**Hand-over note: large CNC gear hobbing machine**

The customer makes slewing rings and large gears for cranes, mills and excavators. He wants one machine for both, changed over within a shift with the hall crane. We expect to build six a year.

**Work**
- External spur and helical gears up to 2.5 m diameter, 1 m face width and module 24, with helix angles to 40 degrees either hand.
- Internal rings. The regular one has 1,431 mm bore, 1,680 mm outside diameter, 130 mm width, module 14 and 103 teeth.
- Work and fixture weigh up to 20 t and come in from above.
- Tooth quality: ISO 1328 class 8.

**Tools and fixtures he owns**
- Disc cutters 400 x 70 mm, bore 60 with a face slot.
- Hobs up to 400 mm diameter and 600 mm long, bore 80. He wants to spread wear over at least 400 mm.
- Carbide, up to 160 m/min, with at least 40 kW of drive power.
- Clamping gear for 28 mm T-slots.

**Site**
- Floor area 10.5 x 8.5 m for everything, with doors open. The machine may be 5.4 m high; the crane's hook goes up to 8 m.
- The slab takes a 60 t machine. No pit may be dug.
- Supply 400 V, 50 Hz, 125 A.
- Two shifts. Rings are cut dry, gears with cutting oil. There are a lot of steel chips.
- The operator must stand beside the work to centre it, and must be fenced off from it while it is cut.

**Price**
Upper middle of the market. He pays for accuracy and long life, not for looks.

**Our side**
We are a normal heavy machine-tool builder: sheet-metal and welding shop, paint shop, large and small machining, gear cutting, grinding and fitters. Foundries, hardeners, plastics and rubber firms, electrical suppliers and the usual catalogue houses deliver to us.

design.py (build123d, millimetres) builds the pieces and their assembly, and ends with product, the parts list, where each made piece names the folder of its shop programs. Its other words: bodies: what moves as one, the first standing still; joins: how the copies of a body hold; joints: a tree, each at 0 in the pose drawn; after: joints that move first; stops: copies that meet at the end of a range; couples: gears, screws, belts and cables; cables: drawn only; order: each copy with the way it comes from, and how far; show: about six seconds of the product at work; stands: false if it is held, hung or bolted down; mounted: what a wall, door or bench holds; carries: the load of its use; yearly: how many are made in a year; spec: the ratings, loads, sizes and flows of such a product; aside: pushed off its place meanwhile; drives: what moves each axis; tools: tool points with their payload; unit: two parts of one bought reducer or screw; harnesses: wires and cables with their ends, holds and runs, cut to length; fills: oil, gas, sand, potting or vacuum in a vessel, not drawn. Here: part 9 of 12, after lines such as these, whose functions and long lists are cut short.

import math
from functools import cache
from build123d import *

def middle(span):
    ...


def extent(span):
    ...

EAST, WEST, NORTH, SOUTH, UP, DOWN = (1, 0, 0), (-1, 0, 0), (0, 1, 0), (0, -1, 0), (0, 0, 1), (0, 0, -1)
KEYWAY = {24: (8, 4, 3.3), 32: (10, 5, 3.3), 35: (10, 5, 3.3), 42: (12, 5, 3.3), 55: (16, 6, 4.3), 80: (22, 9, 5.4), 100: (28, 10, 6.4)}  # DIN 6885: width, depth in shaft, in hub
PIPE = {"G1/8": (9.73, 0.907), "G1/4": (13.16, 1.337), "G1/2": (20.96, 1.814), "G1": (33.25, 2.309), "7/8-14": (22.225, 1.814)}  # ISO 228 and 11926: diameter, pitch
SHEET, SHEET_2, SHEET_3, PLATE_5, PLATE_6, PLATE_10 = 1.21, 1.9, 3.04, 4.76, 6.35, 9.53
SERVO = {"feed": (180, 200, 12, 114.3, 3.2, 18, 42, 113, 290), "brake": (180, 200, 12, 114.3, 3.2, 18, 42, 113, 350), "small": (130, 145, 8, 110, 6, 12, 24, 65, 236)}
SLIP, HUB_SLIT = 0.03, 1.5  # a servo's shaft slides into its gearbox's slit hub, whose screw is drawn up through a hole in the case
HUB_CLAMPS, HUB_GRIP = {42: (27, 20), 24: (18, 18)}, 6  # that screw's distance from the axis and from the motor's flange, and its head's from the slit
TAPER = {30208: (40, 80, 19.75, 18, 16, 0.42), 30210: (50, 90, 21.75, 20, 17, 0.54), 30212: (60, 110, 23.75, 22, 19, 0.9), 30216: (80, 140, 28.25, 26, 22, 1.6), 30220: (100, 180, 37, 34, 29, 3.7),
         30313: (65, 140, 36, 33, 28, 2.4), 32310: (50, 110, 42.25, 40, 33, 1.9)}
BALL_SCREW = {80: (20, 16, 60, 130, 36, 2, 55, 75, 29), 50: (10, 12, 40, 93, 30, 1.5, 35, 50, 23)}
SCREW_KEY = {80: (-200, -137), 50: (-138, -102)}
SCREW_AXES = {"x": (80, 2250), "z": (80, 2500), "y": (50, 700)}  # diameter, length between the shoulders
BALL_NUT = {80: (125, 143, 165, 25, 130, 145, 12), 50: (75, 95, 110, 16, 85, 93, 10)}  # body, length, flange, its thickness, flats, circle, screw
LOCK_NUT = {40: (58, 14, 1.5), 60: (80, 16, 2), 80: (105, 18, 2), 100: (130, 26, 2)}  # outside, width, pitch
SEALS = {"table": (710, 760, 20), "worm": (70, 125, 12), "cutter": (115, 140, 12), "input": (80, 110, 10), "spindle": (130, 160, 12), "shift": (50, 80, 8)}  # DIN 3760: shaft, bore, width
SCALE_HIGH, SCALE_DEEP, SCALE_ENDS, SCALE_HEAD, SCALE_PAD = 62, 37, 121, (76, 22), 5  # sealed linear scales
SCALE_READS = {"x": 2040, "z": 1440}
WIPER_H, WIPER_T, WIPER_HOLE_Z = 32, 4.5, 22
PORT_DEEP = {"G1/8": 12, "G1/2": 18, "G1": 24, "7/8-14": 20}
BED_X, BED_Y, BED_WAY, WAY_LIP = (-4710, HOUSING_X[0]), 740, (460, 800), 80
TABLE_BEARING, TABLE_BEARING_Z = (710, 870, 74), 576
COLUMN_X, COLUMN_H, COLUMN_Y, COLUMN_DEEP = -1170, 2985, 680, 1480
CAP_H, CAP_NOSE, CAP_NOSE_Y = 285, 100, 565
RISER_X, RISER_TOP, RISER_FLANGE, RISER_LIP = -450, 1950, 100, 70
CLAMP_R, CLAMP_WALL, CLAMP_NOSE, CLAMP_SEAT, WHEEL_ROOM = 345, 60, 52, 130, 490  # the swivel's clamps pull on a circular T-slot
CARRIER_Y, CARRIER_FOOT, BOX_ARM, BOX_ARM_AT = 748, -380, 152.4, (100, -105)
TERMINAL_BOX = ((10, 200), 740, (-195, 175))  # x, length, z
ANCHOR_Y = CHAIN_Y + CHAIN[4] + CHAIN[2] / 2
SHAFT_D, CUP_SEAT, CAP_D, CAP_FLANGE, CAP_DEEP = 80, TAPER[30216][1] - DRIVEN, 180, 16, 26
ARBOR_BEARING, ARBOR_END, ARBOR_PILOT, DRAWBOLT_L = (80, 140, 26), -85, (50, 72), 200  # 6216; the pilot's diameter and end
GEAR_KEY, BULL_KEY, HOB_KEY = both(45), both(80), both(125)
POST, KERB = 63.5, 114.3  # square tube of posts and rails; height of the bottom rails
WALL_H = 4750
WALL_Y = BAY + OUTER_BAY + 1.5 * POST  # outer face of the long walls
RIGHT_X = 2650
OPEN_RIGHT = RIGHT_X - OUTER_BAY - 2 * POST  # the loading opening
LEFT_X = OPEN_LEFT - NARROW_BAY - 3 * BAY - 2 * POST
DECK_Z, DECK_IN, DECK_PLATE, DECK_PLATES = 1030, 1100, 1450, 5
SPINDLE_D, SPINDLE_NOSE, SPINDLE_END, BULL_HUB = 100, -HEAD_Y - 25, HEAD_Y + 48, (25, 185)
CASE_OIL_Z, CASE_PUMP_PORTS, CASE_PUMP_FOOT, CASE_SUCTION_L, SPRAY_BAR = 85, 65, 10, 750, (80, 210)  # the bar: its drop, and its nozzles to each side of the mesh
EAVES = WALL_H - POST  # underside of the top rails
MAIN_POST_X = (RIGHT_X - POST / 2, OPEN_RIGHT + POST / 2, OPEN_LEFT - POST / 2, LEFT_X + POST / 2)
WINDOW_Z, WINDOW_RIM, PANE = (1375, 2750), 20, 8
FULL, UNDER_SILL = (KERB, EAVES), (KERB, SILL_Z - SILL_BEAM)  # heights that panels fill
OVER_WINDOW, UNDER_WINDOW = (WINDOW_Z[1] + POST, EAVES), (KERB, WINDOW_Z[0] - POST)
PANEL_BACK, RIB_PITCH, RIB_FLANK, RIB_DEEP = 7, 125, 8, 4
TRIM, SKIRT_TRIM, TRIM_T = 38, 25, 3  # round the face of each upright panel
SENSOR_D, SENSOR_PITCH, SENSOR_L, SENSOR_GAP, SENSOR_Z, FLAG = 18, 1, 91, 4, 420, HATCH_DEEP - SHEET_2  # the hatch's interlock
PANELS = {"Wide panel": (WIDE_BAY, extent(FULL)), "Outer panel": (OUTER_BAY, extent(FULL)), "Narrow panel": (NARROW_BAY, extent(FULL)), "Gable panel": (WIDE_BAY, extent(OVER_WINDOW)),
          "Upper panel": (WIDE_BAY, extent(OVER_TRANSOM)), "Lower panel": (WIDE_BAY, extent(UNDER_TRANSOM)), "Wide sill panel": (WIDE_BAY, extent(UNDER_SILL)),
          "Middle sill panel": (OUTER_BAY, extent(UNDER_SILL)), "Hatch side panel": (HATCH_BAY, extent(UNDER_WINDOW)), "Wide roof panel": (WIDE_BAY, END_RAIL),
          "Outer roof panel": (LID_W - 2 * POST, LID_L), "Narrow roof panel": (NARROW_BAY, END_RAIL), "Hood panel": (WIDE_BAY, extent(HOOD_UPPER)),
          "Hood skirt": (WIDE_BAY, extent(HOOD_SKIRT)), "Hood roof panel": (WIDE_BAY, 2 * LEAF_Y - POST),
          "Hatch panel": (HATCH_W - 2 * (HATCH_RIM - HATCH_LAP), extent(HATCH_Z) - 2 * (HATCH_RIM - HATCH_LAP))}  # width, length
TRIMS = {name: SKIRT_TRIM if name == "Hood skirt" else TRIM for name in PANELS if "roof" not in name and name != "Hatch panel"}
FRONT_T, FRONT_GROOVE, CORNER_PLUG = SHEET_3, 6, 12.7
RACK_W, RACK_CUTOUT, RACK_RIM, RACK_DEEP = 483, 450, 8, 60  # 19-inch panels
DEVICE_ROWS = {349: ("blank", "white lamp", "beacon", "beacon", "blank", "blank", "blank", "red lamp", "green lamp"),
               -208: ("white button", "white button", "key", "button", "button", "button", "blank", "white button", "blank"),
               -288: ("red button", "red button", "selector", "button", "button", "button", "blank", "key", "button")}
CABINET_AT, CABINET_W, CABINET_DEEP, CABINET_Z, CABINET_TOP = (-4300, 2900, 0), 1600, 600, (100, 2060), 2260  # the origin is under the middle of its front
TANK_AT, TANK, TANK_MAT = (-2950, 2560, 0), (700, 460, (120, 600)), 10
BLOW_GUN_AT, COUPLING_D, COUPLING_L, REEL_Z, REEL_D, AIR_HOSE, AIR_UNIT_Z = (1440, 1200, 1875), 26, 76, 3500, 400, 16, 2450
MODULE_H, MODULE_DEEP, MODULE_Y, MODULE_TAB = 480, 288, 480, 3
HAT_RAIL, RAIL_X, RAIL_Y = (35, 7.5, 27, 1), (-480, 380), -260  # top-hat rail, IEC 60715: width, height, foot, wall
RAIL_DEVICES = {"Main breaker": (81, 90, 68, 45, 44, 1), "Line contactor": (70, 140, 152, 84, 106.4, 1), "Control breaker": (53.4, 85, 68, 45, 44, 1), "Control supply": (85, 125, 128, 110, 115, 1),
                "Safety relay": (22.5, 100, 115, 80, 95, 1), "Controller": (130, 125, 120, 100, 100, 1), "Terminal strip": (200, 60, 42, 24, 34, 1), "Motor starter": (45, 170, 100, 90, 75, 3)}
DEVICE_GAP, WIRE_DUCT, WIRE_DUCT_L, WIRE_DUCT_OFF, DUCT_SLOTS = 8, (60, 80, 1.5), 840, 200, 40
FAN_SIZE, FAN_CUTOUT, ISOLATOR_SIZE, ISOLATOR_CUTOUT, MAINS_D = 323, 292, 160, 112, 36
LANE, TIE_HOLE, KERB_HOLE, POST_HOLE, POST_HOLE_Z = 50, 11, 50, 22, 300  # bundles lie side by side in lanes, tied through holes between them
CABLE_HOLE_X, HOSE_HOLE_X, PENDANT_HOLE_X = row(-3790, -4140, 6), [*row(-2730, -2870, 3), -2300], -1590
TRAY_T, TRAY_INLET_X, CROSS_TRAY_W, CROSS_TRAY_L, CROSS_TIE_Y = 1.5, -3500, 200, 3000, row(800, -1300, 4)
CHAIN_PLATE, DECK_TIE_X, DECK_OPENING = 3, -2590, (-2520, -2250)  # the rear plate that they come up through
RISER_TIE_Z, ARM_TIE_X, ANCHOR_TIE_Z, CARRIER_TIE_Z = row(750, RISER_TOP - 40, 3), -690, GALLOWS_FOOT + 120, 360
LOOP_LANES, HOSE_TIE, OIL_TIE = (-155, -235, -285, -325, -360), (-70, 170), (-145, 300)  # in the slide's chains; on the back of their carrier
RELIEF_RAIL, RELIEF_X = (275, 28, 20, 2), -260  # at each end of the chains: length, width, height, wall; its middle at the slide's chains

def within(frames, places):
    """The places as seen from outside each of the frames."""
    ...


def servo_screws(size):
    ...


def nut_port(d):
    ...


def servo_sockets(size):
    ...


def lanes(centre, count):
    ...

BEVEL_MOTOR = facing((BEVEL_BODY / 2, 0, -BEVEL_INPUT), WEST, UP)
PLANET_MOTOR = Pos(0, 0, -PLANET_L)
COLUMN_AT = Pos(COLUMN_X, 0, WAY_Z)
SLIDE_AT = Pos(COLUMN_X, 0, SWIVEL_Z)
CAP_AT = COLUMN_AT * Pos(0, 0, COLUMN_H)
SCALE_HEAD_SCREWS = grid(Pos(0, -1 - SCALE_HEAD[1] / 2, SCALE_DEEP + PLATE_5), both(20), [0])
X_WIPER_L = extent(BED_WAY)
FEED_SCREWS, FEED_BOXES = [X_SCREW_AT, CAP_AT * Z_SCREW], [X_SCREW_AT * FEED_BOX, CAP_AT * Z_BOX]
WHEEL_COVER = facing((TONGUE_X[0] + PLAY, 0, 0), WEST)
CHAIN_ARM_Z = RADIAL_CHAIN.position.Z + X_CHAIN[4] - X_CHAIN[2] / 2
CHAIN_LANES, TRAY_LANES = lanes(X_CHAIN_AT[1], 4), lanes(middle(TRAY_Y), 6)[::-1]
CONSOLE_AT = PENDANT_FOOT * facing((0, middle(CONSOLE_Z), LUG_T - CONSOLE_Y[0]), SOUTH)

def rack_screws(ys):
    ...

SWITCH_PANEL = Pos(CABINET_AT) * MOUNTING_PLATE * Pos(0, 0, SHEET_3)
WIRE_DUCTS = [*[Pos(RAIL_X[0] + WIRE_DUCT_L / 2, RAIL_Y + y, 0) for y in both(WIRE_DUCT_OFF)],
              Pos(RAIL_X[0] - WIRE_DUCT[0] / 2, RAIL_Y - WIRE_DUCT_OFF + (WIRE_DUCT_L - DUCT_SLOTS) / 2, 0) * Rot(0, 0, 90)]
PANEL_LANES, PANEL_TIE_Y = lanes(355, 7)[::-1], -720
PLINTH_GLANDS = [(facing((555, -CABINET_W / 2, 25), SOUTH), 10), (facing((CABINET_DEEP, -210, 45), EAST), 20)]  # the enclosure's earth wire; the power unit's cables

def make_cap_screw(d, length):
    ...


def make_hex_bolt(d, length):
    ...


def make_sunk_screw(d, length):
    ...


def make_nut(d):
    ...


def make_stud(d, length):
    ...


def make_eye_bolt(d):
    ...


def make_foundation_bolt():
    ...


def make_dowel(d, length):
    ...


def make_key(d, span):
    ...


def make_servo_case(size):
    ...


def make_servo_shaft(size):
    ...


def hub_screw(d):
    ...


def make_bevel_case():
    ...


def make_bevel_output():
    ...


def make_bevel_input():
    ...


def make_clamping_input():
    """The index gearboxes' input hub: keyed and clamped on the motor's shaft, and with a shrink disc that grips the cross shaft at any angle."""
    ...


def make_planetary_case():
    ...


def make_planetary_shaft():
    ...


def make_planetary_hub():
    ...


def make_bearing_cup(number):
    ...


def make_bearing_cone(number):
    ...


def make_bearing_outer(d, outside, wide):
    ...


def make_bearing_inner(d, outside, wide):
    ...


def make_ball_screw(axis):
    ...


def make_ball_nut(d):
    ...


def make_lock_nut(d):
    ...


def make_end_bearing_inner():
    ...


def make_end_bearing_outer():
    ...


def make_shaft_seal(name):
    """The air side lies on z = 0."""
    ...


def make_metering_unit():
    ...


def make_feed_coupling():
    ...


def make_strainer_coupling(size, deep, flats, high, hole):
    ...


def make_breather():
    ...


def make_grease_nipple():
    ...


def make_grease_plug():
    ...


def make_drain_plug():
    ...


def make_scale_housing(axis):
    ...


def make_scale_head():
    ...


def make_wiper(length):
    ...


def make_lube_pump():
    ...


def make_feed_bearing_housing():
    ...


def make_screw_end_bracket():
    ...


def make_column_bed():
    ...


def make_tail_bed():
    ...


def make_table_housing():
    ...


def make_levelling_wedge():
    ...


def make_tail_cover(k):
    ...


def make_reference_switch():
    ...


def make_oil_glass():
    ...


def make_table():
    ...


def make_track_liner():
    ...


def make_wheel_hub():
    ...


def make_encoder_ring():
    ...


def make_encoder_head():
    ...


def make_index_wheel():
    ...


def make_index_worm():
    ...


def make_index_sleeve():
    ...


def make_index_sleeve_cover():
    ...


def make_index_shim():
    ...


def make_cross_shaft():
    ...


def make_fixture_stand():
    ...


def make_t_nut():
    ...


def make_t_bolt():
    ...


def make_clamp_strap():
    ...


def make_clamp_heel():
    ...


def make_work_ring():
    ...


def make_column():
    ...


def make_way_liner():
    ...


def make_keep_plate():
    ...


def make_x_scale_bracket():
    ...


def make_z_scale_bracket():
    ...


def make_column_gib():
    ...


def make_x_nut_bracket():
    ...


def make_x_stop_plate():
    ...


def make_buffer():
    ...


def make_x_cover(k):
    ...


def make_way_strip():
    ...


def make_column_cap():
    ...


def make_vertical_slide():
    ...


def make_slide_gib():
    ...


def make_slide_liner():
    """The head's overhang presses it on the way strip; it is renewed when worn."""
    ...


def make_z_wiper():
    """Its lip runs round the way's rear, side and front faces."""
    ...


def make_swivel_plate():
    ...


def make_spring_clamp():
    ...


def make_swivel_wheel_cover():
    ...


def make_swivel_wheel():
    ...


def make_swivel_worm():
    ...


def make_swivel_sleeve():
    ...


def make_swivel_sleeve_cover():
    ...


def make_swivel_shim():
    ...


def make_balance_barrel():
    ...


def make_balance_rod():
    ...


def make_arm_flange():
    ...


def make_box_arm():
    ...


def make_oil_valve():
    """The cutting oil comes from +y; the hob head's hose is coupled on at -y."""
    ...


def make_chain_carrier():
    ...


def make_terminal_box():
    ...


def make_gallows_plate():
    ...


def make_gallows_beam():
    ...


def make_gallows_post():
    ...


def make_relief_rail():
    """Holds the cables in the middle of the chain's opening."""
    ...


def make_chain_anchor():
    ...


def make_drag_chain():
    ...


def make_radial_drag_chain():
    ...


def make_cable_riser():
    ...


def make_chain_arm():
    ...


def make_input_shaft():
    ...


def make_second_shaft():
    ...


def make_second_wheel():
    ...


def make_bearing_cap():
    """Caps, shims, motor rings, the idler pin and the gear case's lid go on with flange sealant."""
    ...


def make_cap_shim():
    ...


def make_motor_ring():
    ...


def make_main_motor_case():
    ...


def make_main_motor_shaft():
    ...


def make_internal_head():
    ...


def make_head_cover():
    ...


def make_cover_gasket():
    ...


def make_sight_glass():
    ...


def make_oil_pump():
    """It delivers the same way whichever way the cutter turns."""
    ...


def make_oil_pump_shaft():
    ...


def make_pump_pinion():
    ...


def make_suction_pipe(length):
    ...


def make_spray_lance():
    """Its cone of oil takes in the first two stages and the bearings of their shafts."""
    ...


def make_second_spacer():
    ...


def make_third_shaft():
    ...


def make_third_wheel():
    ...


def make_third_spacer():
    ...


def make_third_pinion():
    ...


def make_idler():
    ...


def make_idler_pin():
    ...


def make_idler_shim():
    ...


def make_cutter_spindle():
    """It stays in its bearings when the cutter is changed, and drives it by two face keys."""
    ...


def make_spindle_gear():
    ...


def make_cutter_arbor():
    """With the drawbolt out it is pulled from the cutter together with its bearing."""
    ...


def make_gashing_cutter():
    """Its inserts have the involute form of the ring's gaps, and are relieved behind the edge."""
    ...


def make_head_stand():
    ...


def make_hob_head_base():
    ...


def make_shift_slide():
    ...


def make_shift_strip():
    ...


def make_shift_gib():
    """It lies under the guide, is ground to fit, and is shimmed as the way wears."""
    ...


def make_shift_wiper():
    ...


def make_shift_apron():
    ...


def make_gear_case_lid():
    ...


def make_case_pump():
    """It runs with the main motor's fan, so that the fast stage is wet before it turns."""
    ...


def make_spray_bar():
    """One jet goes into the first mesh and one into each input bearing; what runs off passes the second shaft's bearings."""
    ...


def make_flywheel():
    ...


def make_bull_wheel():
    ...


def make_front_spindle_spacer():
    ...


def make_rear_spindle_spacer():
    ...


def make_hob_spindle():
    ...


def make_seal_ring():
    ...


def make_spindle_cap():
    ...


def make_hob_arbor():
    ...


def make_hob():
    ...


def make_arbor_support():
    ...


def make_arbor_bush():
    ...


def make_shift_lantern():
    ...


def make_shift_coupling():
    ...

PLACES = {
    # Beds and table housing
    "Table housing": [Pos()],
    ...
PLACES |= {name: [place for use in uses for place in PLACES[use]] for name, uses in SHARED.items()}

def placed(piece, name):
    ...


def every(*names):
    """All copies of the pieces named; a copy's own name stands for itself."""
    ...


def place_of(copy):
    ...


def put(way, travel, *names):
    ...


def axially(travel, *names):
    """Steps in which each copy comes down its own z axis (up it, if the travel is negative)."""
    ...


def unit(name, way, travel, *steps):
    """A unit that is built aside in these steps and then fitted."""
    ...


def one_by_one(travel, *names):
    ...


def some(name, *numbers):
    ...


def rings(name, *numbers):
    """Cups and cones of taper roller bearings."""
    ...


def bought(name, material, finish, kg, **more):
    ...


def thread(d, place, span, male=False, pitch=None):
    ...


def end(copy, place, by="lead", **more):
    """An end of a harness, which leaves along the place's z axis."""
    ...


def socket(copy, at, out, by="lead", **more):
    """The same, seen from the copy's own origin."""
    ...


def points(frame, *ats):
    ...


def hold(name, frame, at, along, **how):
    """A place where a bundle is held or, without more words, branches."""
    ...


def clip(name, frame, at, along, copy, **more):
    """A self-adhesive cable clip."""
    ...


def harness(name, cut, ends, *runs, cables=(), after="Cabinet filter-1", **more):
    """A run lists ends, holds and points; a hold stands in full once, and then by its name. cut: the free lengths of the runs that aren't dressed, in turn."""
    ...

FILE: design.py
def earth_harness(name, cut, size, start, stop, *way, after="Cabinet filter-1"):
    return harness(name, cut, {"from": start, "to": stop}, ["from", *way, "to"], wires=wires("PE", size, 0, "from", "to"), after=after)


def terminals(copy, side, x=0, pitch=6, deep=25):
    """A row of terminals on top of a rail device (1) or under it (-1)."""
    return socket(copy, (x, side * RAIL_DEVICES[every(copy)[0].rpartition("-")[0]][1] / 2, deep), (0, side, 0), "ferrule", pitch=pitch)


def field_terminals(x, deck=0):
    """The terminal strip's rows for outgoing cables, which are wired from the front."""
    return socket("Terminal strip", (x, (-27, -17, 17)[deck], RAIL_DEVICES["Terminal strip"][4]), UP, "ferrule", pitch=4)


def wires(nets, size, amps, *stops):
    """Wires of these nets from each end to the next; "end.4" begins at its fourth terminal."""
    firsts = [(stop.split(".") + [1])[:2] for stop in stops]
    return [[net, *[f"{name}.{int(first) + k}" for name, first in pair], f"{size} mm2 {WIRE_COLOURS.get(net, 'dark blue')}", amps * (net != "PE")]
            for pair in zip(firsts, firsts[1:]) for k, net in enumerate(nets.split())]


def module_end(copy, x, deep, by="ferrule", **more):
    """Terminals or a socket under a drive module."""
    return socket(copy, (x, -MODULE_H / 2, deep), SOUTH, by, **more)


def motor_terminals(drive_number, side):
    return module_end(f"Servo drive-{drive_number}", 24 * side, 115, pitch=7.6)


def lead(kind, start, stop, amps=0.2):
    """A cable or hose from one end to another; the first three cores carry the current."""
    name, d, nets = LEADS[kind]
    cores = [[net.replace("#", start), WIRE_COLOURS.get(net, "black").removesuffix(" 600 V"), amps * (k < 3 and net != "PE")] for k, net in enumerate(nets.split())]
    return {"kind": name, "d": d, "from": start, "to": stop, **({"cores": cores} if cores else {} if "hose" in name else {"amps": amps})}


def servo_plug(axis, size, k, **more):
    """The power (0) or encoder (1) plug of a servo motor."""
    return end(f"{axis} motor", place_of(f"{axis} motor-1") * servo_sockets(size)[k], "M23", **more)


def tied(*via):
    return {"via": list(via), "cover": "ties"}


def panel_tie(lane, r):
    return hold("panel", SWITCH_PANEL, (PANEL_LANES[lane], PANEL_TIE_Y, r), SOUTH, tie="Mounting plate-1")


def to_panel(lane, r, deep, *keys):
    """The runs from the drives down to a tie on the mounting plate; r: the bundle's radius."""
    return [tied(hold("drives", SWITCH_PANEL, (PANEL_LANES[lane] - 60, RAIL_Y + 80, deep), SOUTH), panel_tie(lane, r)), *[[key, "drives"] for key in keys]]


def from_rail(key, x):
    return [key, *points(SWITCH_PANEL, (x, RAIL_Y - WIRE_DUCT_OFF, WIRE_DUCT[1] + 40)), "panel"]


def tray_tie(number, lane, r, x):
    return hold(f"tray {number}", Pos(), (x, TRAY_LANES[lane], PLATE_10 + TRAY_T + r), EAST, tie="Cable tray-1")


def to_tray(lane, r, *xs):
    """From the mounting plate through the kerb and along the tray, with a tie at its start and at each x."""
    x = CABLE_HOLE_X[lane]
    return tied("panel", (x, WALL_Y + 170, KERB / 2), (x, WALL_Y - 120, KERB / 2), (x + 110, TRAY_LANES[lane] + 110, 30), *[tray_tie(k + 1, lane, r, tie) for k, tie in enumerate((TRAY_INLET_X + 100, *xs))])


def to_trough(aside):
    """From the tray through a core hole of the bed, and up into its trough."""
    return points(Pos(-1360 + aside, 0, 0), (-110, 1150, 130), (0, BED_Y, 250), (0, 260, 420), (-30, 150, 680), (-230, -230 + aside, 830))


def through_kerb(k):
    """A hose's way from the power unit to under the deck."""
    return [(HOSE_HOLE_X[k], WALL_Y + y, KERB / 2) for y in (50, -150)]


def through_gland(k):
    return points(Pos(CABINET_AT) * PLINTH_GLANDS[k][0], (0, 0, -45), (0, 0, -10), (0, 0, 25))


def port(place):
    return end("Power unit", Pos(TANK_AT) * place, "fitting")


def up_post(k, side=-1):
    """Into a front (-1) or rear (1) post near its foot, and out of its open top."""
    return points(Pos(MAIN_POST_X[k], side * (WALL_Y - POST / 2), 0), (0, -side * POST / 2, POST_HOLE_Z), (0, 0, POST_HOLE_Z + 60), (0, 0, WALL_H))


def riser_tie(name, y, level, r):
    return hold(name, COLUMN_AT, (RISER_X - SHEET_3 - r, y, RISER_TIE_Z[level]), UP, tie="Cable riser-1")


def to_column(lane, r, *start):
    """Up through the deck, through the radial chain, and on to the riser."""
    y, out = CHAIN_LANES[lane], RELIEF_RAIL[2] + r
    return [tied(*start, (DECK_OPENING[1] + 100, y, 500), (middle(DECK_OPENING), y, DECK_Z - 50), hold("deck", Pos(), (DECK_TIE_X, y, DECK_Z + out), WEST, tie="Relief rail-4")),
            {"via": ["deck", hold("arm", COLUMN_AT, (ARM_TIE_X, y, CHAIN_ARM_Z + out), WEST, tie="Relief rail-3")], "chain": True}, tied("arm", riser_tie("riser", y, 0, r))]


def to_slide(x, r, y, *start):
    """Up the riser at y, and through the slide's chains at x."""
    out = RELIEF_RAIL[2] + r
    return [tied(*start, riser_tie("riser middle", y, 1, r), riser_tie("riser top", y, 2, r), *points(COLUMN_AT, ((RISER_X + x) / 2, (y + ANCHOR_Y) / 2, RISER_TOP + 220)),
             hold("anchor", COLUMN_AT, (x, ANCHOR_Y - out, ANCHOR_TIE_Z), DOWN, tie="Relief rail-1")),
            {"via": ["anchor", hold("carrier", SLIDE_AT, (x, CARRIER_Y + PLATE_10 + out, CARRIER_TIE_Z), DOWN, tie="Relief rail-2")], "chain": True}]


def to_cap(lane, r, x):
    """From the riser up the column's side, and over the cap's rim at x."""
    return ["riser", riser_tie("column", CHAIN_LANES[0] - LANE * (7 - lane), 2, r), *points(CAP_AT, (x, COLUMN_Y + 90, 100), (x, COLUMN_Y - 40, CAP_H + 50))]


def back_tie(name, x, z, r):
    return hold(name, SLIDE_AT, (x, CARRIER_Y - r, z), DOWN, tie="Chain carrier-1", after="Chain carrier-1")


def over_carrier(lane, r):
    """Over the chain carrier's top and down its back, toward the slide."""
    return ["carrier", *points(SLIDE_AT, (-220, CARRIER_Y, 480)), back_tie("back", lanes(HOSE_TIE[0], 2)[lane], HOSE_TIE[1], r)]

def behind_slide(z, r):
    """From the rear clamp's pocket across the wheel cover to the front one's."""
    first, last = points(SLIDE_AT, (-110, CLAMP_R, z), (-110, -CLAMP_R, z))
    return [first, *[clip(f"cover {k + 1}", SLIDE_AT, (WHEEL_COVER.position.X - SHEET_3 - r, y, z), SOUTH, "Swivel wheel cover-1", after=ON_SLIDE) for k, y in enumerate((110, -110))], last]


def box_plug(y, side, by="heavy-duty", x=middle(TERMINAL_BOX[0]), **more):
    """A plug on top of the terminal box (1) or under it (-1)."""
    return socket("Terminal box", (x, y, TERMINAL_BOX[2][side > 0]), (0, 0, side), by, keyed="coding pins", **more)


def ducted(name, deep, ends, *lists, feed=()):
    """A harness in the cabinet's ducts, so far off the plate: leftward under the rail, up, and rightward over it. feed: an end and points from which it comes down instead."""
    local = {key: (SWITCH_PANEL.inverse() * Pos(*one["at"])).position for key, one in ends.items() if key not in feed[:1]}
    stops = sorted(local, key=lambda key: math.copysign(local[key].X - RAIL_X[0], local[key].Y - RAIL_Y))
    corners = points(SWITCH_PANEL, *[(WIRE_DUCTS[2].position.X, duct.position.Y, deep) for duct in WIRE_DUCTS[:2]])
    drops, trunk, was_over = [], [*feed, corners[1]] if feed else [], bool(feed)
    for key in stops:
        over, slot = local[key].Y > RAIL_Y, RAIL_X[0] + DUCT_SLOTS * ((local[key].X - RAIL_X[0]) // DUCT_SLOTS + 0.5)
        y = WIRE_DUCTS[over].position.Y
        gate, inside = points(SWITCH_PANEL, (slot, y + math.copysign(45, RAIL_Y - y), deep), (slot, y, deep))
        trunk += corners if trunk and over and not was_over else []
        if not trunk or key == stops[-1]:
            trunk += [inside, gate, key] if trunk else [key, gate, inside]
        else:
            trunk.append(hold(f"{key} fork", Pos(), inside, SOUTH))
            drops.append([f"{key} fork", gate, key])
        was_over = over
    return harness(name, [], ends, *[{"via": via, "dressed": True} for via in (trunk, *drops)], wires=[wire for listed in lists for wire in listed], after=ON_PANEL)


def console_row(name, y):
    """A row of the pendant's lamps or buttons: a common wire from each to the next, and a wire from each to the machine panel."""
    xs = {copy: at.X for copy in every(*CONTROLS[1:]) for at in [(CONSOLE_AT.inverse() * place_of(copy)).position] if abs(at.Y - y) < 1}
    copies, plug = sorted(xs, key=xs.get), (-190, -40 * (1 + list(DEVICE_ROWS).index(y)), -RACK_DEEP)
    ends = {"panel": socket("Machine panel", plug, DOWN, f"JST XH {len(xs) + 1}"), **{copy: socket(copy, (0, 0, -45), DOWN, "ferrule", pitch=10) for copy in copies}}
    trunk = ["panel", *points(CONSOLE_AT, (-240, plug[1], -92), (-240, y + 22, -80)), *[hold(f"fork {k + 1}", CONSOLE_AT, (xs[copy], y + 22, -80), EAST) for k, copy in enumerate(copies[:-1])], copies[-1]]
    listed = wires("0V" if y > 0 else "+24V", 0.25, 0.2, "panel", *copies) + [wire for k, copy in enumerate(copies) for wire in wires(f"{name[0]}_{k + 1}", 0.25, 0.02, f"panel.{k + 2}", f"{copy}.2")]
    return harness(name, [], ends, *[{"via": via, "dressed": True} for via in (trunk, *[[f"fork {k + 1}", copy] for k, copy in enumerate(copies[:-1])])], wires=listed, after="Selector switch-1")


ON_DECK = every("Deck screw")[0]  # the step from which a fitter can stand beside the machine
ON_SLIDE, ON_PANEL = every("Z metering unit-2", "Motor starter-3")  # steps at which the slide and the mounting plate are still on the bench
THRUST, CUTTING_FORCE = {"x axis": 64_000, "z axis": 64_000, "y axis": 30_000}, 20_000  # rated, in N
TORQUE = {"c axis": 16_000, "a axis": 9000, "b axis": 4800, "hob": 3700, "conveyor": 300}  # rated, in N m
PHASES = "L1 L2 L3"
STARTERS = dict(zip(("pump", "conveyor", "fan"), every("Motor starter")))
SPINDLE_CORES = ("#_U", "#_V", "#_W", "PE")
# The safety relay's two channels run in series through the emergency stops and these switches: the net that comes, and the one that goes on
GUARDS = {"lock": ("PANEL", "LOCKED"), "right": ("LOCKED", "RIGHT"), "left": ("RIGHT", "LEFT"), "hatch": ("LEFT", "HATCH")}
STOPS = {"front stop": ("HATCH", "FRONT"), "rear stop": ("FRONT", "REAR"), "stair stop": ("REAR", "BACK")}
# Kind, diameter, nets; # stands for the load's name
LEADS = {"mains": ("5x50 cable", MAINS_D, "L1 L2 L3 N PE"), **{net: ("1x35 screened chain cable", 13, net) for net in SPINDLE_CORES},
         "feed": ("4x4 screened cable", 11.9, "#_U #_V #_W PE"), "brake": ("6x4 screened chain cable", 14.2, "#_U #_V #_W PE #_B+ #_B-"),
         "small": ("6x1.5 screened chain cable", 10, "#_U #_V #_W PE #_B+ #_B-"), "mains motor": ("4x1.5 chain cable", 8, "#_U #_V #_W PE"), "lube": ("3x1.5 chain cable", 7.1, "L1 N PE"),
         "encoder": ("12x0.25 screened chain cable", 7.9, ""), "sensor": ("3x0.5 cable", 5.3, "+24V 0V HOME"), "bus": ("Cat6", 6, ""),
         "valves": ("7x0.75 cable", 8.3, "VALVE1 VALVE2 VALVE3 PRESSURE +24V 0V PE"), "pendant": ("7x1.5 cable", 10, "+24V 0V PE STOP1 STOP2 PANEL1 PANEL2"),
         **{name: ("7x0.34 cable", 6.2, f"+24V 0V {come}1 {come}2 {go}1 {go}2" + " LOCK" * (name == "lock")) for name, (come, go) in GUARDS.items()},
         **{name: ("4x0.34 cable", 4.7, f"{come}1 {come}2 {go}1 {go}2") for name, (come, go) in STOPS.items()},
         "pressure": ("hydraulic hose 17x10", 17, ""), "clamp": ("hydraulic hose 10x5", 10, ""), "return": ("rubber hose 36x25", 36, ""), "oil": ("PA hose 6x3", 6, ""), "air": ("PU hose 10x7", 10, ""),
         "cutting oil": ("PU hose 26x19", 26, ""), "oil valve": ("3x0.75 chain cable", 6, "FLOOD 0V PE"), "blow": ("PU hose 16x10", AIR_HOSE, ""), "enable": ("4x1.5 cable", 8, "+24V 0V STO1 STO2")}
WIRE_COLOURS = {**dict.fromkeys(PHASES.split(), "black 600 V"), "N": "light blue 600 V", "PE": "green-yellow"}
IRON, DUCTILE, MILD, SHEET_STEEL, C45, ALUMINIUM = "cast iron GJL-300", "ductile iron GJS-600", "mild steel S235", "steel DC01", "steel C45", "aluminium 6061-T6"
CASE_STEEL, ALLOY_STEEL, BEARING_STEEL, BRONZE, LINER, NBR = "case-hardening steel 16MnCr5", "alloy steel 42CrMo4", "bearing steel 100Cr6", "bronze CuSn12", "PTFE slideway liner", "rubber NBR"
CREAM, WHITE, PALE, GREY, DARK = "#ddd8c4 paint", "#dedcd2 paint", "#c9c8c0 paint", "#8f938d paint", "#2f302f paint"


def servo(size, part):
    name, kg, shaft_kg = {"feed": ("AC servo motor 180 flange, 400 V, 7.5 kW, 1500 rpm, thermal protector", 26.4, 3.6), "brake": ("AC servo motor 180 flange, 400 V, 7.5 kW, 1500 rpm, thermal protector, brake", 31, 4),
                          "small": ("AC servo motor 130 flange, 400 V, 3 kW, 2000 rpm, thermal protector, brake", 12.1, 0.9)}[size]
    return bought(name, "aluminium and steel", "black paint", kg) if part == "case" else bought(name, C45, "steel", shaft_kg)


def hub_thread(d):
    return tapped([hub_screw(d)], 6, HUB_GRIP + HUB_SLIT / 2, 12)


def bevel_box(part, shrink_disc=False):
    name = "spiral bevel servo gearbox 180, ratio 5, 700 N m, keyed hollow shafts, clamping hub; on the table drive with a shrink disc"
    if part == "input":
        return bought(name, ALLOY_STEEL, "steel", 4.6 if shrink_disc else 3.3, threads=hub_thread(42))
    threads = [thread(12, screw, (-SERVO["feed"][5], -48.5)) for screw in within(BEVEL_MOTOR, servo_screws("feed"))]
    return bought(name, "cast iron", "grey paint", 36, threads=threads) if part == "case" else bought(name, ALLOY_STEEL, "steel", 2.6)


def planetary(part):
    name = "planetary gearbox 115 with keyed clamping hub, ratio 20, 290 N m"
    if part == "hub":
        return bought(name, ALLOY_STEEL, "steel", 0.56, threads=hub_thread(24))
    threads = [thread(8, screw, (-SERVO["small"][5], -27.5)) for screw in within(PLANET_MOTOR, servo_screws("small"))]
    return bought(name, "steel and aluminium", "grey paint", 7.5, threads=threads) if part == "case" else bought(name, ALLOY_STEEL, "steel", 1)


def taper(number, part):
    d, outside, wide, _, _, kg = TAPER[number]
    return bought(f"precision taper roller bearing {d} x {outside} x {wide}, size {number}, class P5", BEARING_STEEL, "ground steel", kg * (0.33 if part == "cup" else 0.67))


def ball_screw(axis, part):
    d, length = SCREW_AXES[axis]
    lead, collar, journal, seat, locked, pitch, *_ = BALL_SCREW[d]
    name, (screw_kg, nut_kg) = f"ball screw and nut {d} x {lead}, ground, thread {length - collar}", {"x": (86, 8.4), "z": (95, 8.4), "y": (11.5, 2.1)}[axis]
    if part == "nut":
        return bought(name, BEARING_STEEL, "grey steel", nut_kg, threads=[thread(d, Pos(), (-BALL_NUT[d][3], BALL_NUT[d][1] - BALL_NUT[d][3]), pitch=lead)] + [pipe_thread("G1/8", nut_port(d), PORT_DEEP["G1/8"])] * (d == 80))
    return bought(name, BEARING_STEEL, "bright steel", screw_kg, threads=[thread(d, Pos(), (collar, length), True, lead), thread(journal, Pos(), (-seat, locked - seat), True, pitch)])


def lock_nut(d):
    outside, wide, pitch = LOCK_NUT[d]
    return bought(f"precision lock nut M{d} x {pitch}, {outside} x {wide}, radial screws", "steel", "blackened steel", d / 200, threads=[thread(d, Pos(), (0, wide), pitch=pitch)])


def end_buffer():
    return bought("polyurethane end buffer 60 x 30, stud M10", "polyurethane", "black plastic", 0.12, threads=[thread(10, Pos(), (0, -22), male=True)])


def sideways(name, box, out):
    """Screws between two flanges: drawn back, then taken out upward or downward."""
    steps = []
    for copy in every(name):
        back, away = Plane(place_of(copy)).z_dir, place_of(copy).position - box.position
        steps.append({"put": [copy], "path": [list(back * out), [0, 0, away.Z]]})
    return steps


def main_motor(part):
    name = "AC spindle motor IEC 225 B5 flange, 44 kW, 1000 to 2000 rpm, 400 V, fan and encoder"
    return bought(name, "cast iron", "#3b3d3c paint", 247) if part == "case" else bought(name, C45, "steel", 13)


def eye_bolt():
    return bought("eye bolt DIN580 M30", "steel", "zinc steel", 1.66, threads=[thread(30, Pos(), (0, -45), male=True)])


def parallel_key(d, span):
    wide, deep, high = KEYWAY[d]
    return bought(f"parallel key DIN6885 A {wide} x {int(deep + high)} x {extent(span):g}", C45, "steel", 7.5e-6 * wide * (deep + high) * extent(span))


def t_nut():
    return bought("T-slot nut DIN508 28, M24", "steel", "blackened steel", 0.33, threads=[thread(24, Pos(), (-10, -46))])


def floor_anchor():
    return bought("concrete anchor M12 with nut and washer", "steel", "zinc steel", 0.05)


def shaft_seal(name):
    d, outside, wide = SEALS[name]
    return bought(f"rotary shaft seal {d} x {outside} x {wide}, type AS, nbr", "rubber", "black rubber", 1.1e-6 * (outside ** 2 - d ** 2) * wide)


def oil_fitting(name, size, deep, kg):
    return bought(f"{name} {size}", "steel", "zinc steel", kg, threads=[pipe_thread(size, Pos(), deep, male=True)])


def scale_part(axis, part):
    name = f"sealed absolute linear encoder, measuring length {SCALE_READS[axis]}, 5 V, head tapped M6"
    if part == "head":
        return bought(name, "zinc", "dark grey paint", 0.3, threads=tapped(SCALE_HEAD_SCREWS, 6, PLATE_5, 13))
    return bought(name, "aluminium", "aluminium", 0.003 * (SCALE_READS[axis] + SCALE_ENDS))


def wall_sheet(name):
    (width, length), trim = PANELS[name], TRIMS.get(name, 0)
    return bought(f"ribbed steel wall sheet {RIB_PITCH} x {RIB_DEEP}, 1.2 thick, roll-formed, cut to {width:.0f} x {length:.0f}" + ", with edge trim" * bool(trim), SHEET_STEEL, PALE,
                  9.6e-6 * width * length + 7.85e-6 * TRIM_T * 2 * trim * (width + length - 2 * trim))


def way_wiper(length):
    return bought(f"way wiper strip {WIPER_H} high, {length} long", "rubber NBR on a steel back", "black rubber", 0.0004 * length)


def tapped(screws, d, grip, deep):
    """A bought unit's threads under screws that pass through so much."""
    return [thread(d, screw, (-grip, -grip - deep)) for screw in screws]


def pipe_thread(size, place, deep, male=False):
    return thread(PIPE[size][0], place, (0, -deep), male, PIPE[size][1])


def drive(name, motor, peak, speed, brake=False, copy=1):
    return {"joint": name, "by": every(f"{motor}-{copy}", f"{motor} shaft-{copy}"), "rated": {**THRUST, **TORQUE}[name], "peak": peak, "speed": speed, "brake": brake}


def laid_in(*keys):
    return [put(Plane(place_of(key)).y_dir, 16, key) for key in every(*keys)]


def bevel_parts(name, k):
    return [f"{name} gearbox{part}-{k}" for part in ("", " output", " input")]


def with_motor(axis):
    return [*axially(-130, f"{axis} motor", f"{axis} motor shaft"), *one_by_one(400 if axis == "Z" else 50, f"{axis} motor screw")]


def feed_drive(axis, k):
    """The outer bearing, lock nut, gearbox and motor of a feed screw."""
    out = -Plane(FEED_SCREWS[k - 1]).z_dir
    return [put(out, 150, *rings("Feed bearing", 2 * k)), put(out, 150, f"Feed lock nut-{k}"), *axially(30, f"Grease plug-{k}"), *laid_in(f"Feed screw key-{k}"), put(out, 100, *bevel_parts("Feed", k)),
            put(out, 240, *some("Feed gearbox screw", *range(4 * k - 3, 4 * k + 1))), *with_motor(axis), *axially(110, f"Feed gearbox clamp screw-{k}")]


def planetary_drive(axis, out):
    box = f"{axis} gearbox"
    return [*axially(-80, box, f"{box} shaft", f"{box} hub"), *sideways(f"{box} screw", PLACES[box][0], out), *with_motor(axis), *axially(80, f"{box} clamp screw")]


def main_drive(k):
    return [*axially(70, f"Motor ring-{k}"), *axially(-50, f"Input seal-{k}"), *axially(60, *some("Motor ring screw", *range(4 * k - 3, 4 * k + 1))),
            *axially(-130, f"Main motor-{k}", f"Main motor shaft-{k}"), *one_by_one(60, *some("Main motor screw", *range(8 * k - 7, 8 * k + 1)))]


def side_name(side):
    return "front" if side < 0 else "rear"


def glazed(name, in_hood):
    """The copies in the hood's windows, or else in the right wall's."""
    return [copy for copy in every(name) if (place_of(copy).position.X < OPEN_RIGHT) == in_hood]


def on(side, *names):
    """The copies on the front (-1) or rear (1) side."""
    return [copy for copy in every(*names) if place_of(copy).position.Y * side > 0]


def outward(travel, *names):
    """Steps in which each copy comes from outside the wall that it lies on."""
    ways = {}
    for copy in every(*names):
        x, y, _ = place_of(copy).position
        ways.setdefault(EAST if x > RIGHT_X else WEST if x < LEFT_X else NORTH if y > 0 else SOUTH, []).append(copy)
    return [put(way, travel, *copies) for way, copies in ways.items()]


def to_posts(name, count, *posts):
    """Welds each copy to the nearest of the posts that reach its height."""
    joins = []
    for copy in every(name):
        at = place_of(copy).position
        reaching = every(*[post for post in posts or POST_SPANS if POST_SPANS[post][0] - POST <= at.Z <= POST_SPANS[post][1] + POST])
        joins += [[copy, post, "weld"] for post in sorted(reaching, key=lambda near: math.dist(tuple(place_of(near).position)[:2], (at.X, at.Y)))[:count]]
    return joins


def with_keys(shaft, keys, way, travel):
    """A shaft gets its keys on the bench and is then pushed through its gears."""
    return unit(shaft.lower().replace("-", " "), way, travel, put(UP, 50, shaft), *laid_in(*keys))


def into_mesh(gear, mate):
    """A gear comes in through the head's front, and the last of its way along the line of centres."""
    away = (place_of(gear).position - place_of(mate).position).normalized()
    return {"put": [gear], "path": [list(away * 25), [500, 0, 0]]}


def control(name, finish, kg=0.035):
    return bought(f"{name}, 22 mm, with its panel clip", "pa6", finish, kg)


def safety_sensor(out, length):
    return bought(f"inductive safety sensor M18 x 1, {length} long, 24 V, two channels", "stainless steel", "stainless steel", length / 600,
                  threads=[thread(SENSOR_D, Pos(), (0, out - length), True, SENSOR_PITCH)])


def switchgear(name, kg):
    return bought(name, "pa6, copper and steel", "#5d6266 plastic" if kg > 1 else "light grey plastic", kg)


def rack_threads(ys):
    return [thread(4, screw, (-FRONT_T, 0.5 - FRONT_T - RACK_RIM)) for screw in rack_screws(ys)]


OPERATOR_PANEL = "CNC operator panel 19 in, 483 x 310, 10.4 in screen, 24 V"
MACHINE_PANEL = "machine control panel 19 in, 483 x 155, emergency stop, 24 V"
HANDWHEEL = "hand-held unit with handwheel and emergency stop, 24 V"
GUARD_LOCK = "safety door switch with guard locking by spring, solenoid release and escape release, 24 V, two channels"
CONTROLS = ("Blanking plug", "White lamp", "Red lamp", "Green lamp", "Door lamp", "White button", "Red button", "Black button", "Key switch", "Selector switch")
CONSOLE_RIGHT = Plane(CONSOLE_AT).x_dir
TABLE_ROLLERS = "cylindrical roller bearing 710 x 870 x 74, size N 18/710, class P5"
ARBOR_BALLS = "sealed ball bearing 80 x 140 x 26, size 6216-2RS"
GEAR_PUMP = "reversing gear pump 16 cm3 with foot, shaft 24, ports G1/2"
TABLE_ENCODER = "absolute ring encoder 1380 inside, with mounting flange, 5 V, with its read head in a flanged tube"
X_COVER = "telescopic way cover 900 x 95, three boxes with scissor linkage, travel 2330"
TAIL_WAY_COVER = "telescopic way cover 1310 x 270, two boxes on rollers"
BALANCER = "hydraulic cylinder 63/36, stroke 1420, 160 bar, middle flange"
DOOR_TRACK = "sliding door track 60 x 60 with weld-on brackets, stops and two roller hangers"
MAIN_POSTS = ("Main post", "Lock post", "Pendant post", "Reel post")
POST_SPANS = {**dict.fromkeys(MAIN_POSTS, (0, WALL_H)), "Wall post": FULL, "Window jamb": FULL, "Window post": (WINDOW_Z[0], EAVES), "Hatch post": UNDER_WINDOW, "Sensor post": UNDER_WINDOW, "Sill post": UNDER_SILL}
KERBS = ("Long kerb", "Cable kerb", "Short kerb", "End kerb", "Half kerb", "Sill kerb")
TAIL_GUTTERS = ("Tail gutter", "Rear tail gutter")
WALL_PANELS = ("Wide panel", "Outer panel", "Narrow panel", "Gable panel", "Upper panel", "Lower panel", "Wide sill panel", "Middle sill panel", "Hatch side panel")
ROOF_PANELS = ("Wide roof panel", "Narrow roof panel")
HOOD_TRANSOMS, HOOD_FRAMES = every("Transom")[:12], every("Window frame")[:6]
GLAZED = {"Glazing gasket": -80, "Pane": -80, "Window bead": 80, "Bead screw": 80}  # each goes in from inside
CONVEYOR = "hinged-belt chip conveyor 400 wide, 60 degrees, outlet 1420 high, with helical worm gear motor 0.55 kW 400 V"
CHIP_BIN = "tipping chip bin 400 l on wheels"
CABINET = "steel switch cabinet 1600 x 600 x 2260, two doors, earth bar and studs, closed plinth with cable sleeves and glands, IP54"
POWER_UNIT = "hydraulic power unit 140 l, 4 kW 400 V, 100 bar, with relief valve, filter, three NG6 valves and accumulator"


if __name__ == "__main__":
    assembly = Compound(children=[
        *placed(make_table_housing(), "Table housing"),  # Table housing
        *placed(make_column_bed(), "Column bed"),  # Column bed
        *placed(make_tail_bed(), "Tail bed"),  # Tail bed
        *placed(make_levelling_wedge(), "Levelling wedge"),  # Levelling wedge
        *placed(make_foundation_bolt(), "Foundation bolt"),  # Foundation bolt
        *placed(make_dowel(20, 90), "Bed dowel"),  # Bed dowel
        *placed(make_feed_coupling(), "Feed coupling"),  # Feed coupling
        *placed(make_strainer_coupling("G1", 18, 41, 14, 24), "Return coupling"),  # Return coupling
        *placed(make_reference_switch(), "Reference switch"),  # Reference switch
        *placed(make_oil_glass(), "Oil glass"),  # Oil glass
        *placed(make_hex_bolt(30, 40), "Blanking bolt"),  # Blanking bolt
        *placed(make_table(), "Table"),  # Table
        *placed(make_track_liner(), "Track liner"),  # Track liner
        *placed(make_wheel_hub(), "Wheel hub"),  # Wheel hub
        *placed(make_index_wheel(), "Index wheel"),  # Index wheel
        *placed(make_cap_screw(20, 90), "Index wheel screw"),  # Index wheel screw
        *placed(make_bearing_outer(*TABLE_BEARING), "Table bearing outer"),  # Table bearing outer
        *placed(make_bearing_inner(*TABLE_BEARING), "Table bearing inner"),  # Table bearing inner
        *placed(make_shaft_seal("table"), "Table seal"),  # Table seal
        *placed(make_encoder_ring(), "Encoder ring"),  # Encoder ring
        *placed(make_encoder_head(), "Encoder head"),  # Encoder head
        *placed(make_index_worm(), "Index worm"),  # Index worm
        *placed(make_bearing_cup(30216), "Taper bearing cup"),  # Taper bearing cup
        *placed(make_bearing_cone(30216), "Taper bearing cone"),  # Taper bearing cone
        *placed(make_index_sleeve(), "Index sleeve"),  # Index sleeve
        *placed(make_index_shim(), "Index shim"),  # Index shim
        *placed(make_shaft_seal("worm"), "Worm seal"),  # Worm seal
        *placed(make_index_sleeve_cover(), "Index sleeve cover"),  # Index sleeve cover
        *placed(make_clamping_input(), "Index gearbox input"),  # Index gearbox input
        *placed(make_cross_shaft(), "Cross shaft"),  # Cross shaft
        *placed(make_servo_case("feed"), "Feed motor"),  # Feed motor
        *placed(make_servo_shaft("feed"), "Feed motor shaft"),  # Feed motor shaft
        *placed(make_bevel_case(), "Bevel gearbox"),  # Bevel gearbox
        *placed(make_bevel_output(), "Bevel gearbox output"),  # Bevel gearbox output
        *placed(make_fixture_stand(), "Fixture stand"),  # Fixture stand
        *placed(make_t_nut(), "Table T-nut"),  # Table T-nut
        *placed(make_hex_bolt(24, 80), "Stand bolt"),  # Stand bolt
        *placed(make_t_bolt(), "Clamp bolt"),  # Clamp bolt
        *placed(make_clamp_heel(), "Clamp heel"),  # Clamp heel
        *placed(make_clamp_strap(), "Clamp strap"),  # Clamp strap
        *placed(make_work_ring(), "Work ring"),  # Work ring
        *placed(make_column(), "Column"),  # Column
        *placed(make_way_liner(), "Way liner"),  # Way liner
        *placed(make_keep_plate(), "Keep plate"),  # Keep plate
        *placed(make_column_gib(), "Column gib"),  # Column gib
        *placed(make_cap_screw(10, 65), "Column gib screw"),  # Column gib screw
        *placed(make_x_nut_bracket(), "X nut bracket"),  # X nut bracket
        *placed(make_cap_screw(20, 120), "X nut bracket screw"),  # X nut bracket screw
        *placed(make_ball_screw("x"), "X screw"),  # X screw
        *placed(make_ball_nut(80), "X nut"),  # X nut
        *placed(make_feed_bearing_housing(), "Feed bearing housing"),  # Feed bearing housing
        *placed(make_bearing_cup(30212), "Feed bearing cup"),  # Feed bearing cup
        *placed(make_bearing_cone(30212), "Feed bearing cone"),  # Feed bearing cone
        *placed(make_grease_plug(), "Grease plug"),  # Grease plug
        *placed(make_bevel_input(), "Feed gearbox input"),  # Feed gearbox input
        *placed(make_screw_end_bracket(), "Screw end bracket"),  # Screw end bracket
        *placed(make_end_bearing_outer(), "End bearing outer"),  # End bearing outer
        *placed(make_end_bearing_inner(), "End bearing inner"),  # End bearing inner
        *placed(make_x_stop_plate(), "X stop plate"),  # X stop plate
        *placed(make_buffer(), "End buffer"),  # End buffer
        *placed(make_lock_nut(60), "Bearing lock nut"),  # Bearing lock nut
        *placed(make_key(55, SCREW_KEY[80]), "Gearbox key"),  # Gearbox key
        *placed(make_shaft_seal("input"), "Shaft seal"),  # Shaft seal
        *placed(make_spring_clamp(), "Spring clamp"),  # Spring clamp
        *placed(make_x_cover(0), "X cover fixed box"),  # X cover fixed box
        *placed(make_x_cover(1), "X cover middle box"),  # X cover middle box
        *placed(make_x_cover(2), "X cover moving box"),  # X cover moving box
        *placed(make_cap_screw(8, 130), "X cover pull screw"),  # X cover pull screw
        *placed(make_wiper(X_WIPER_L), "X wiper"),  # X wiper
        *placed(make_scale_housing("x"), "X scale"),  # X scale
        *placed(make_scale_head(), "X scale head"),  # X scale head
        *placed(make_x_scale_bracket(), "X scale bracket"),  # X scale bracket
        *placed(make_metering_unit(), "Metering unit"),  # Metering unit
        *placed(make_lube_pump(), "Lube pump"),  # Lube pump
        *placed(make_vertical_slide(), "Vertical slide"),  # Vertical slide
        *placed(make_slide_gib(), "Slide gib"),  # Slide gib
        *placed(make_slide_liner(), "Slide liner"),  # Slide liner
        *placed(make_way_strip(), "Way strip"),  # Way strip
        *placed(make_cap_screw(24, 65), "Way strip screw"),  # Way strip screw
        *placed(make_column_cap(), "Column cap"),  # Column cap
        *placed(make_cap_screw(24, 100), "Column cap screw"),  # Column cap screw
        *placed(make_ball_screw("z"), "Z screw"),  # Z screw
        *placed(make_ball_nut(80), "Z nut"),  # Z nut
        *placed(make_servo_case("brake"), "Z motor"),  # Z motor
        *placed(make_servo_shaft("brake"), "Z motor shaft"),  # Z motor shaft
        *placed(make_balance_barrel(), "Balance cylinder"),  # Balance cylinder
        *placed(make_balance_rod(), "Balance rod"),  # Balance rod
        *placed(make_nut(30), "Balance rod nut"),  # Balance rod nut
        *placed(make_swivel_plate(), "Swivel plate"),  # Swivel plate
        *placed(make_swivel_wheel(), "Swivel wheel"),  # Swivel wheel
        *placed(make_swivel_worm(), "Swivel worm"),  # Swivel worm
        *placed(make_bearing_cup(30210), "Swivel bearing cup"),  # Swivel bearing cup
        *placed(make_bearing_cone(30210), "Swivel bearing cone"),  # Swivel bearing cone
        *placed(make_swivel_sleeve(), "Swivel sleeve"),  # Swivel sleeve
        *placed(make_swivel_shim(), "Swivel shim"),  # Swivel shim
        *placed(make_swivel_sleeve_cover(), "Swivel sleeve cover"),  # Swivel sleeve cover
        *placed(make_planetary_case(), "Planetary gearbox"),  # Planetary gearbox
        *placed(make_planetary_shaft(), "Planetary gearbox shaft"),  # Planetary gearbox shaft
        *placed(make_planetary_hub(), "Planetary gearbox hub"),  # Planetary gearbox hub
        *placed(make_servo_case("small"), "Setting motor"),  # Setting motor
        *placed(make_servo_shaft("small"), "Setting motor shaft"),  # Setting motor shaft
        *placed(make_swivel_wheel_cover(), "Swivel wheel cover"),  # Swivel wheel cover
        *placed(make_z_wiper(), "Z wiper"),  # Z wiper
        *placed(make_scale_housing("z"), "Z scale"),  # Z scale
        *placed(make_scale_head(), "Z scale head"),  # Z scale head
        *placed(make_z_scale_bracket(), "Z scale bracket"),  # Z scale bracket
        *placed(make_arm_flange(), "Arm flange"),  # Arm flange
        *placed(make_box_arm(), "Box arm"),  # Box arm
        *placed(make_chain_carrier(), "Chain carrier"),  # Chain carrier
        *placed(make_terminal_box(), "Terminal box"),  # Terminal box
        *placed(make_oil_valve(), "Oil valve"),  # Oil valve
        *placed(make_gallows_plate(), "Gallows plate"),  # Gallows plate
        *placed(make_gallows_beam(), "Gallows beam"),  # Gallows beam
        *placed(make_gallows_post(), "Gallows post"),  # Gallows post
        *placed(make_chain_anchor(), "Chain anchor"),  # Chain anchor
        *placed(make_drag_chain(), "Drag chain"),  # Drag chain
        *placed(make_cable_riser(), "Cable riser"),  # Cable riser
        *placed(make_chain_arm(), "Chain arm"),  # Chain arm
        *placed(make_relief_rail(), "Relief rail"),  # Relief rail
        *placed(make_radial_drag_chain(), "Radial drag chain"),  # Radial drag chain
        *placed(make_internal_head(), "Internal head"),  # Internal head
        *placed(make_input_shaft(), "Input shaft"),  # Input shaft
        *placed(make_second_shaft(), "Second shaft"),  # Second shaft
        *placed(make_second_wheel(), "Second wheel"),  # Second wheel
        *placed(make_second_spacer(), "Second spacer"),  # Second spacer
        *placed(make_third_shaft(), "Third shaft"),  # Third shaft
        *placed(make_third_wheel(), "Third wheel"),  # Third wheel
        *placed(make_third_spacer(), "Third spacer"),  # Third spacer
        *placed(make_third_pinion(), "Third pinion"),  # Third pinion
        *placed(make_idler(), "Idler"),  # Idler
        *placed(make_bearing_cup(32310), "Idler bearing cup"),  # Idler bearing cup
        *placed(make_bearing_cone(32310), "Idler bearing cone"),  # Idler bearing cone
        *placed(make_idler_pin(), "Idler pin"),  # Idler pin
        *placed(make_idler_shim(), "Idler shim"),  # Idler shim
        *placed(make_cutter_spindle(), "Cutter spindle"),  # Cutter spindle
        *placed(make_spindle_gear(), "Spindle gear"),  # Spindle gear
        *placed(make_bearing_cup(30313), "Cutter bearing cup"),  # Cutter bearing cup
        *placed(make_bearing_cone(30313), "Cutter bearing cone"),  # Cutter bearing cone
        *placed(make_cutter_arbor(), "Cutter arbor"),  # Cutter arbor
        *placed(make_bearing_outer(*ARBOR_BEARING), "Arbor bearing outer"),  # Arbor bearing outer
        *placed(make_bearing_inner(*ARBOR_BEARING), "Arbor bearing inner"),  # Arbor bearing inner
        *placed(make_cap_screw(24, DRAWBOLT_L), "Cutter drawbolt"),  # Cutter drawbolt
        *placed(make_gashing_cutter(), "Gashing cutter"),  # Gashing cutter
        *placed(make_key(SHAFT_D, GEAR_KEY), "Gear key"),  # Gear key
        *placed(make_bearing_cap(), "Bearing cap"),  # Bearing cap
        *placed(make_cap_shim(), "Cap shim"),  # Cap shim
        *placed(make_motor_ring(), "Motor ring"),  # Motor ring
        *placed(make_main_motor_case(), "Main motor"),  # Main motor
        *placed(make_main_motor_shaft(), "Main motor shaft"),  # Main motor shaft
        *placed(make_cap_screw(16, 45), "Main motor screw"),  # Main motor screw
        *placed(make_head_cover(), "Head cover"),  # Head cover
        *placed(make_cover_gasket(), "Cover gasket"),  # Cover gasket
        *placed(make_sunk_screw(10, 35), "Head cover screw"),  # Head cover screw
        *placed(make_oil_pump(), "Oil pump"),  # Oil pump
        *placed(make_oil_pump_shaft(), "Oil pump shaft"),  # Oil pump shaft
        *placed(make_pump_pinion(), "Pump pinion"),  # Pump pinion
        *placed(make_suction_pipe(200), "Suction pipe"),  # Suction pipe
        *placed(make_spray_lance(), "Spray lance"),  # Spray lance
        *placed(make_sight_glass(), "Sight glass"),  # Sight glass

        *placed(make_shaft_seal("cutter"), "Cutter seal"),  # Cutter seal
        *placed(make_breather(), "Breather"),  # Breather
        *placed(make_drain_plug(), "Drain plug"),  # Drain plug
        *placed(make_eye_bolt(30), "Head eye bolt"),  # Head eye bolt
        *placed(make_head_stand(), "Head stand"),  # Head stand
        *placed(make_tail_cover(0), "Tail cover inner box"),  # Tail cover inner box
        *placed(make_tail_cover(1), "Tail cover outer box"),  # Tail cover outer box
        *placed(make_hob_head_base(), "Hob head base"),  # Hob head base
        *placed(make_shift_slide(), "Shift slide"),  # Shift slide
        *placed(make_shift_strip(), "Shift strip"),  # Shift strip
        *placed(make_shift_gib(), "Shift gib"),  # Shift gib
        *placed(make_shift_wiper(), "Shift wiper"),  # Shift wiper
        *placed(make_shift_apron(), "Shift apron"),  # Shift apron
        *placed(make_gear_case_lid(), "Gear case lid"),  # Gear case lid
        *placed(make_case_pump(), "Case pump"),  # Case pump
        *placed(make_suction_pipe(CASE_SUCTION_L), "Case suction pipe"),  # Case suction pipe
        *placed(make_spray_bar(), "Spray bar"),  # Spray bar
        *placed(make_flywheel(), "Flywheel"),  # Flywheel
        *placed(make_hob_spindle(), "Hob spindle"),  # Hob spindle
        *placed(make_bull_wheel(), "Bull wheel"),  # Bull wheel
        *placed(make_key(SPINDLE_D, BULL_KEY), "Bull wheel key"),  # Bull wheel key
        *placed(make_front_spindle_spacer(), "Front spindle spacer"),  # Front spindle spacer
        *placed(make_rear_spindle_spacer(), "Rear spindle spacer"),  # Rear spindle spacer
        *placed(make_bearing_cup(30220), "Spindle bearing cup"),  # Spindle bearing cup
        *placed(make_bearing_cone(30220), "Spindle bearing cone"),  # Spindle bearing cone
        *placed(make_lock_nut(SPINDLE_D), "Spindle lock nut"),  # Spindle lock nut
        *placed(make_seal_ring(), "Seal ring"),  # Seal ring
        *placed(make_shaft_seal("spindle"), "Spindle seal"),  # Spindle seal
        *placed(make_spindle_cap(), "Spindle cap"),  # Spindle cap
        *placed(make_hob_arbor(), "Hob arbor"),  # Hob arbor
        *placed(make_hob(), "Hob"),  # Hob
        *placed(make_key(SHAFT_D, HOB_KEY), "Hob key"),  # Hob key
        *placed(make_lock_nut(SHAFT_D), "Hob nut"),  # Hob nut
        *placed(make_stud(24, 700), "Drawbar"),  # Drawbar
        *placed(make_arbor_support(), "Arbor support"),  # Arbor support
        *placed(make_arbor_bush(), "Arbor bush"),  # Arbor bush
        *placed(make_grease_nipple(), "Grease nipple"),  # Grease nipple
        *placed(make_ball_screw("y"), "Y screw"),  # Y screw
        *placed(make_ball_nut(50), "Y nut"),  # Y nut
        *placed(make_shift_lantern(), "Shift lantern"),  # Shift lantern
        *placed(make_bearing_cup(30208), "Shift bearing cup"),  # Shift bearing cup
        *placed(make_bearing_cone(30208), "Shift bearing cone"),  # Shift bearing cone
        *placed(make_lock_nut(40), "Shift lock nut"),  # Shift lock nut
        *placed(make_shaft_seal("shift"), "Shift screw seal"),  # Shift screw seal
        *placed(make_key(35, SCREW_KEY[50]), "Y screw key"),  # Y screw key
        *placed(make_shift_coupling(), "Shift coupling"),  # Shift coupling
        *placed(make_strainer_coupling("G1/2", 14, 27, 12, 14), "Oil coupling"),  # Oil coupling
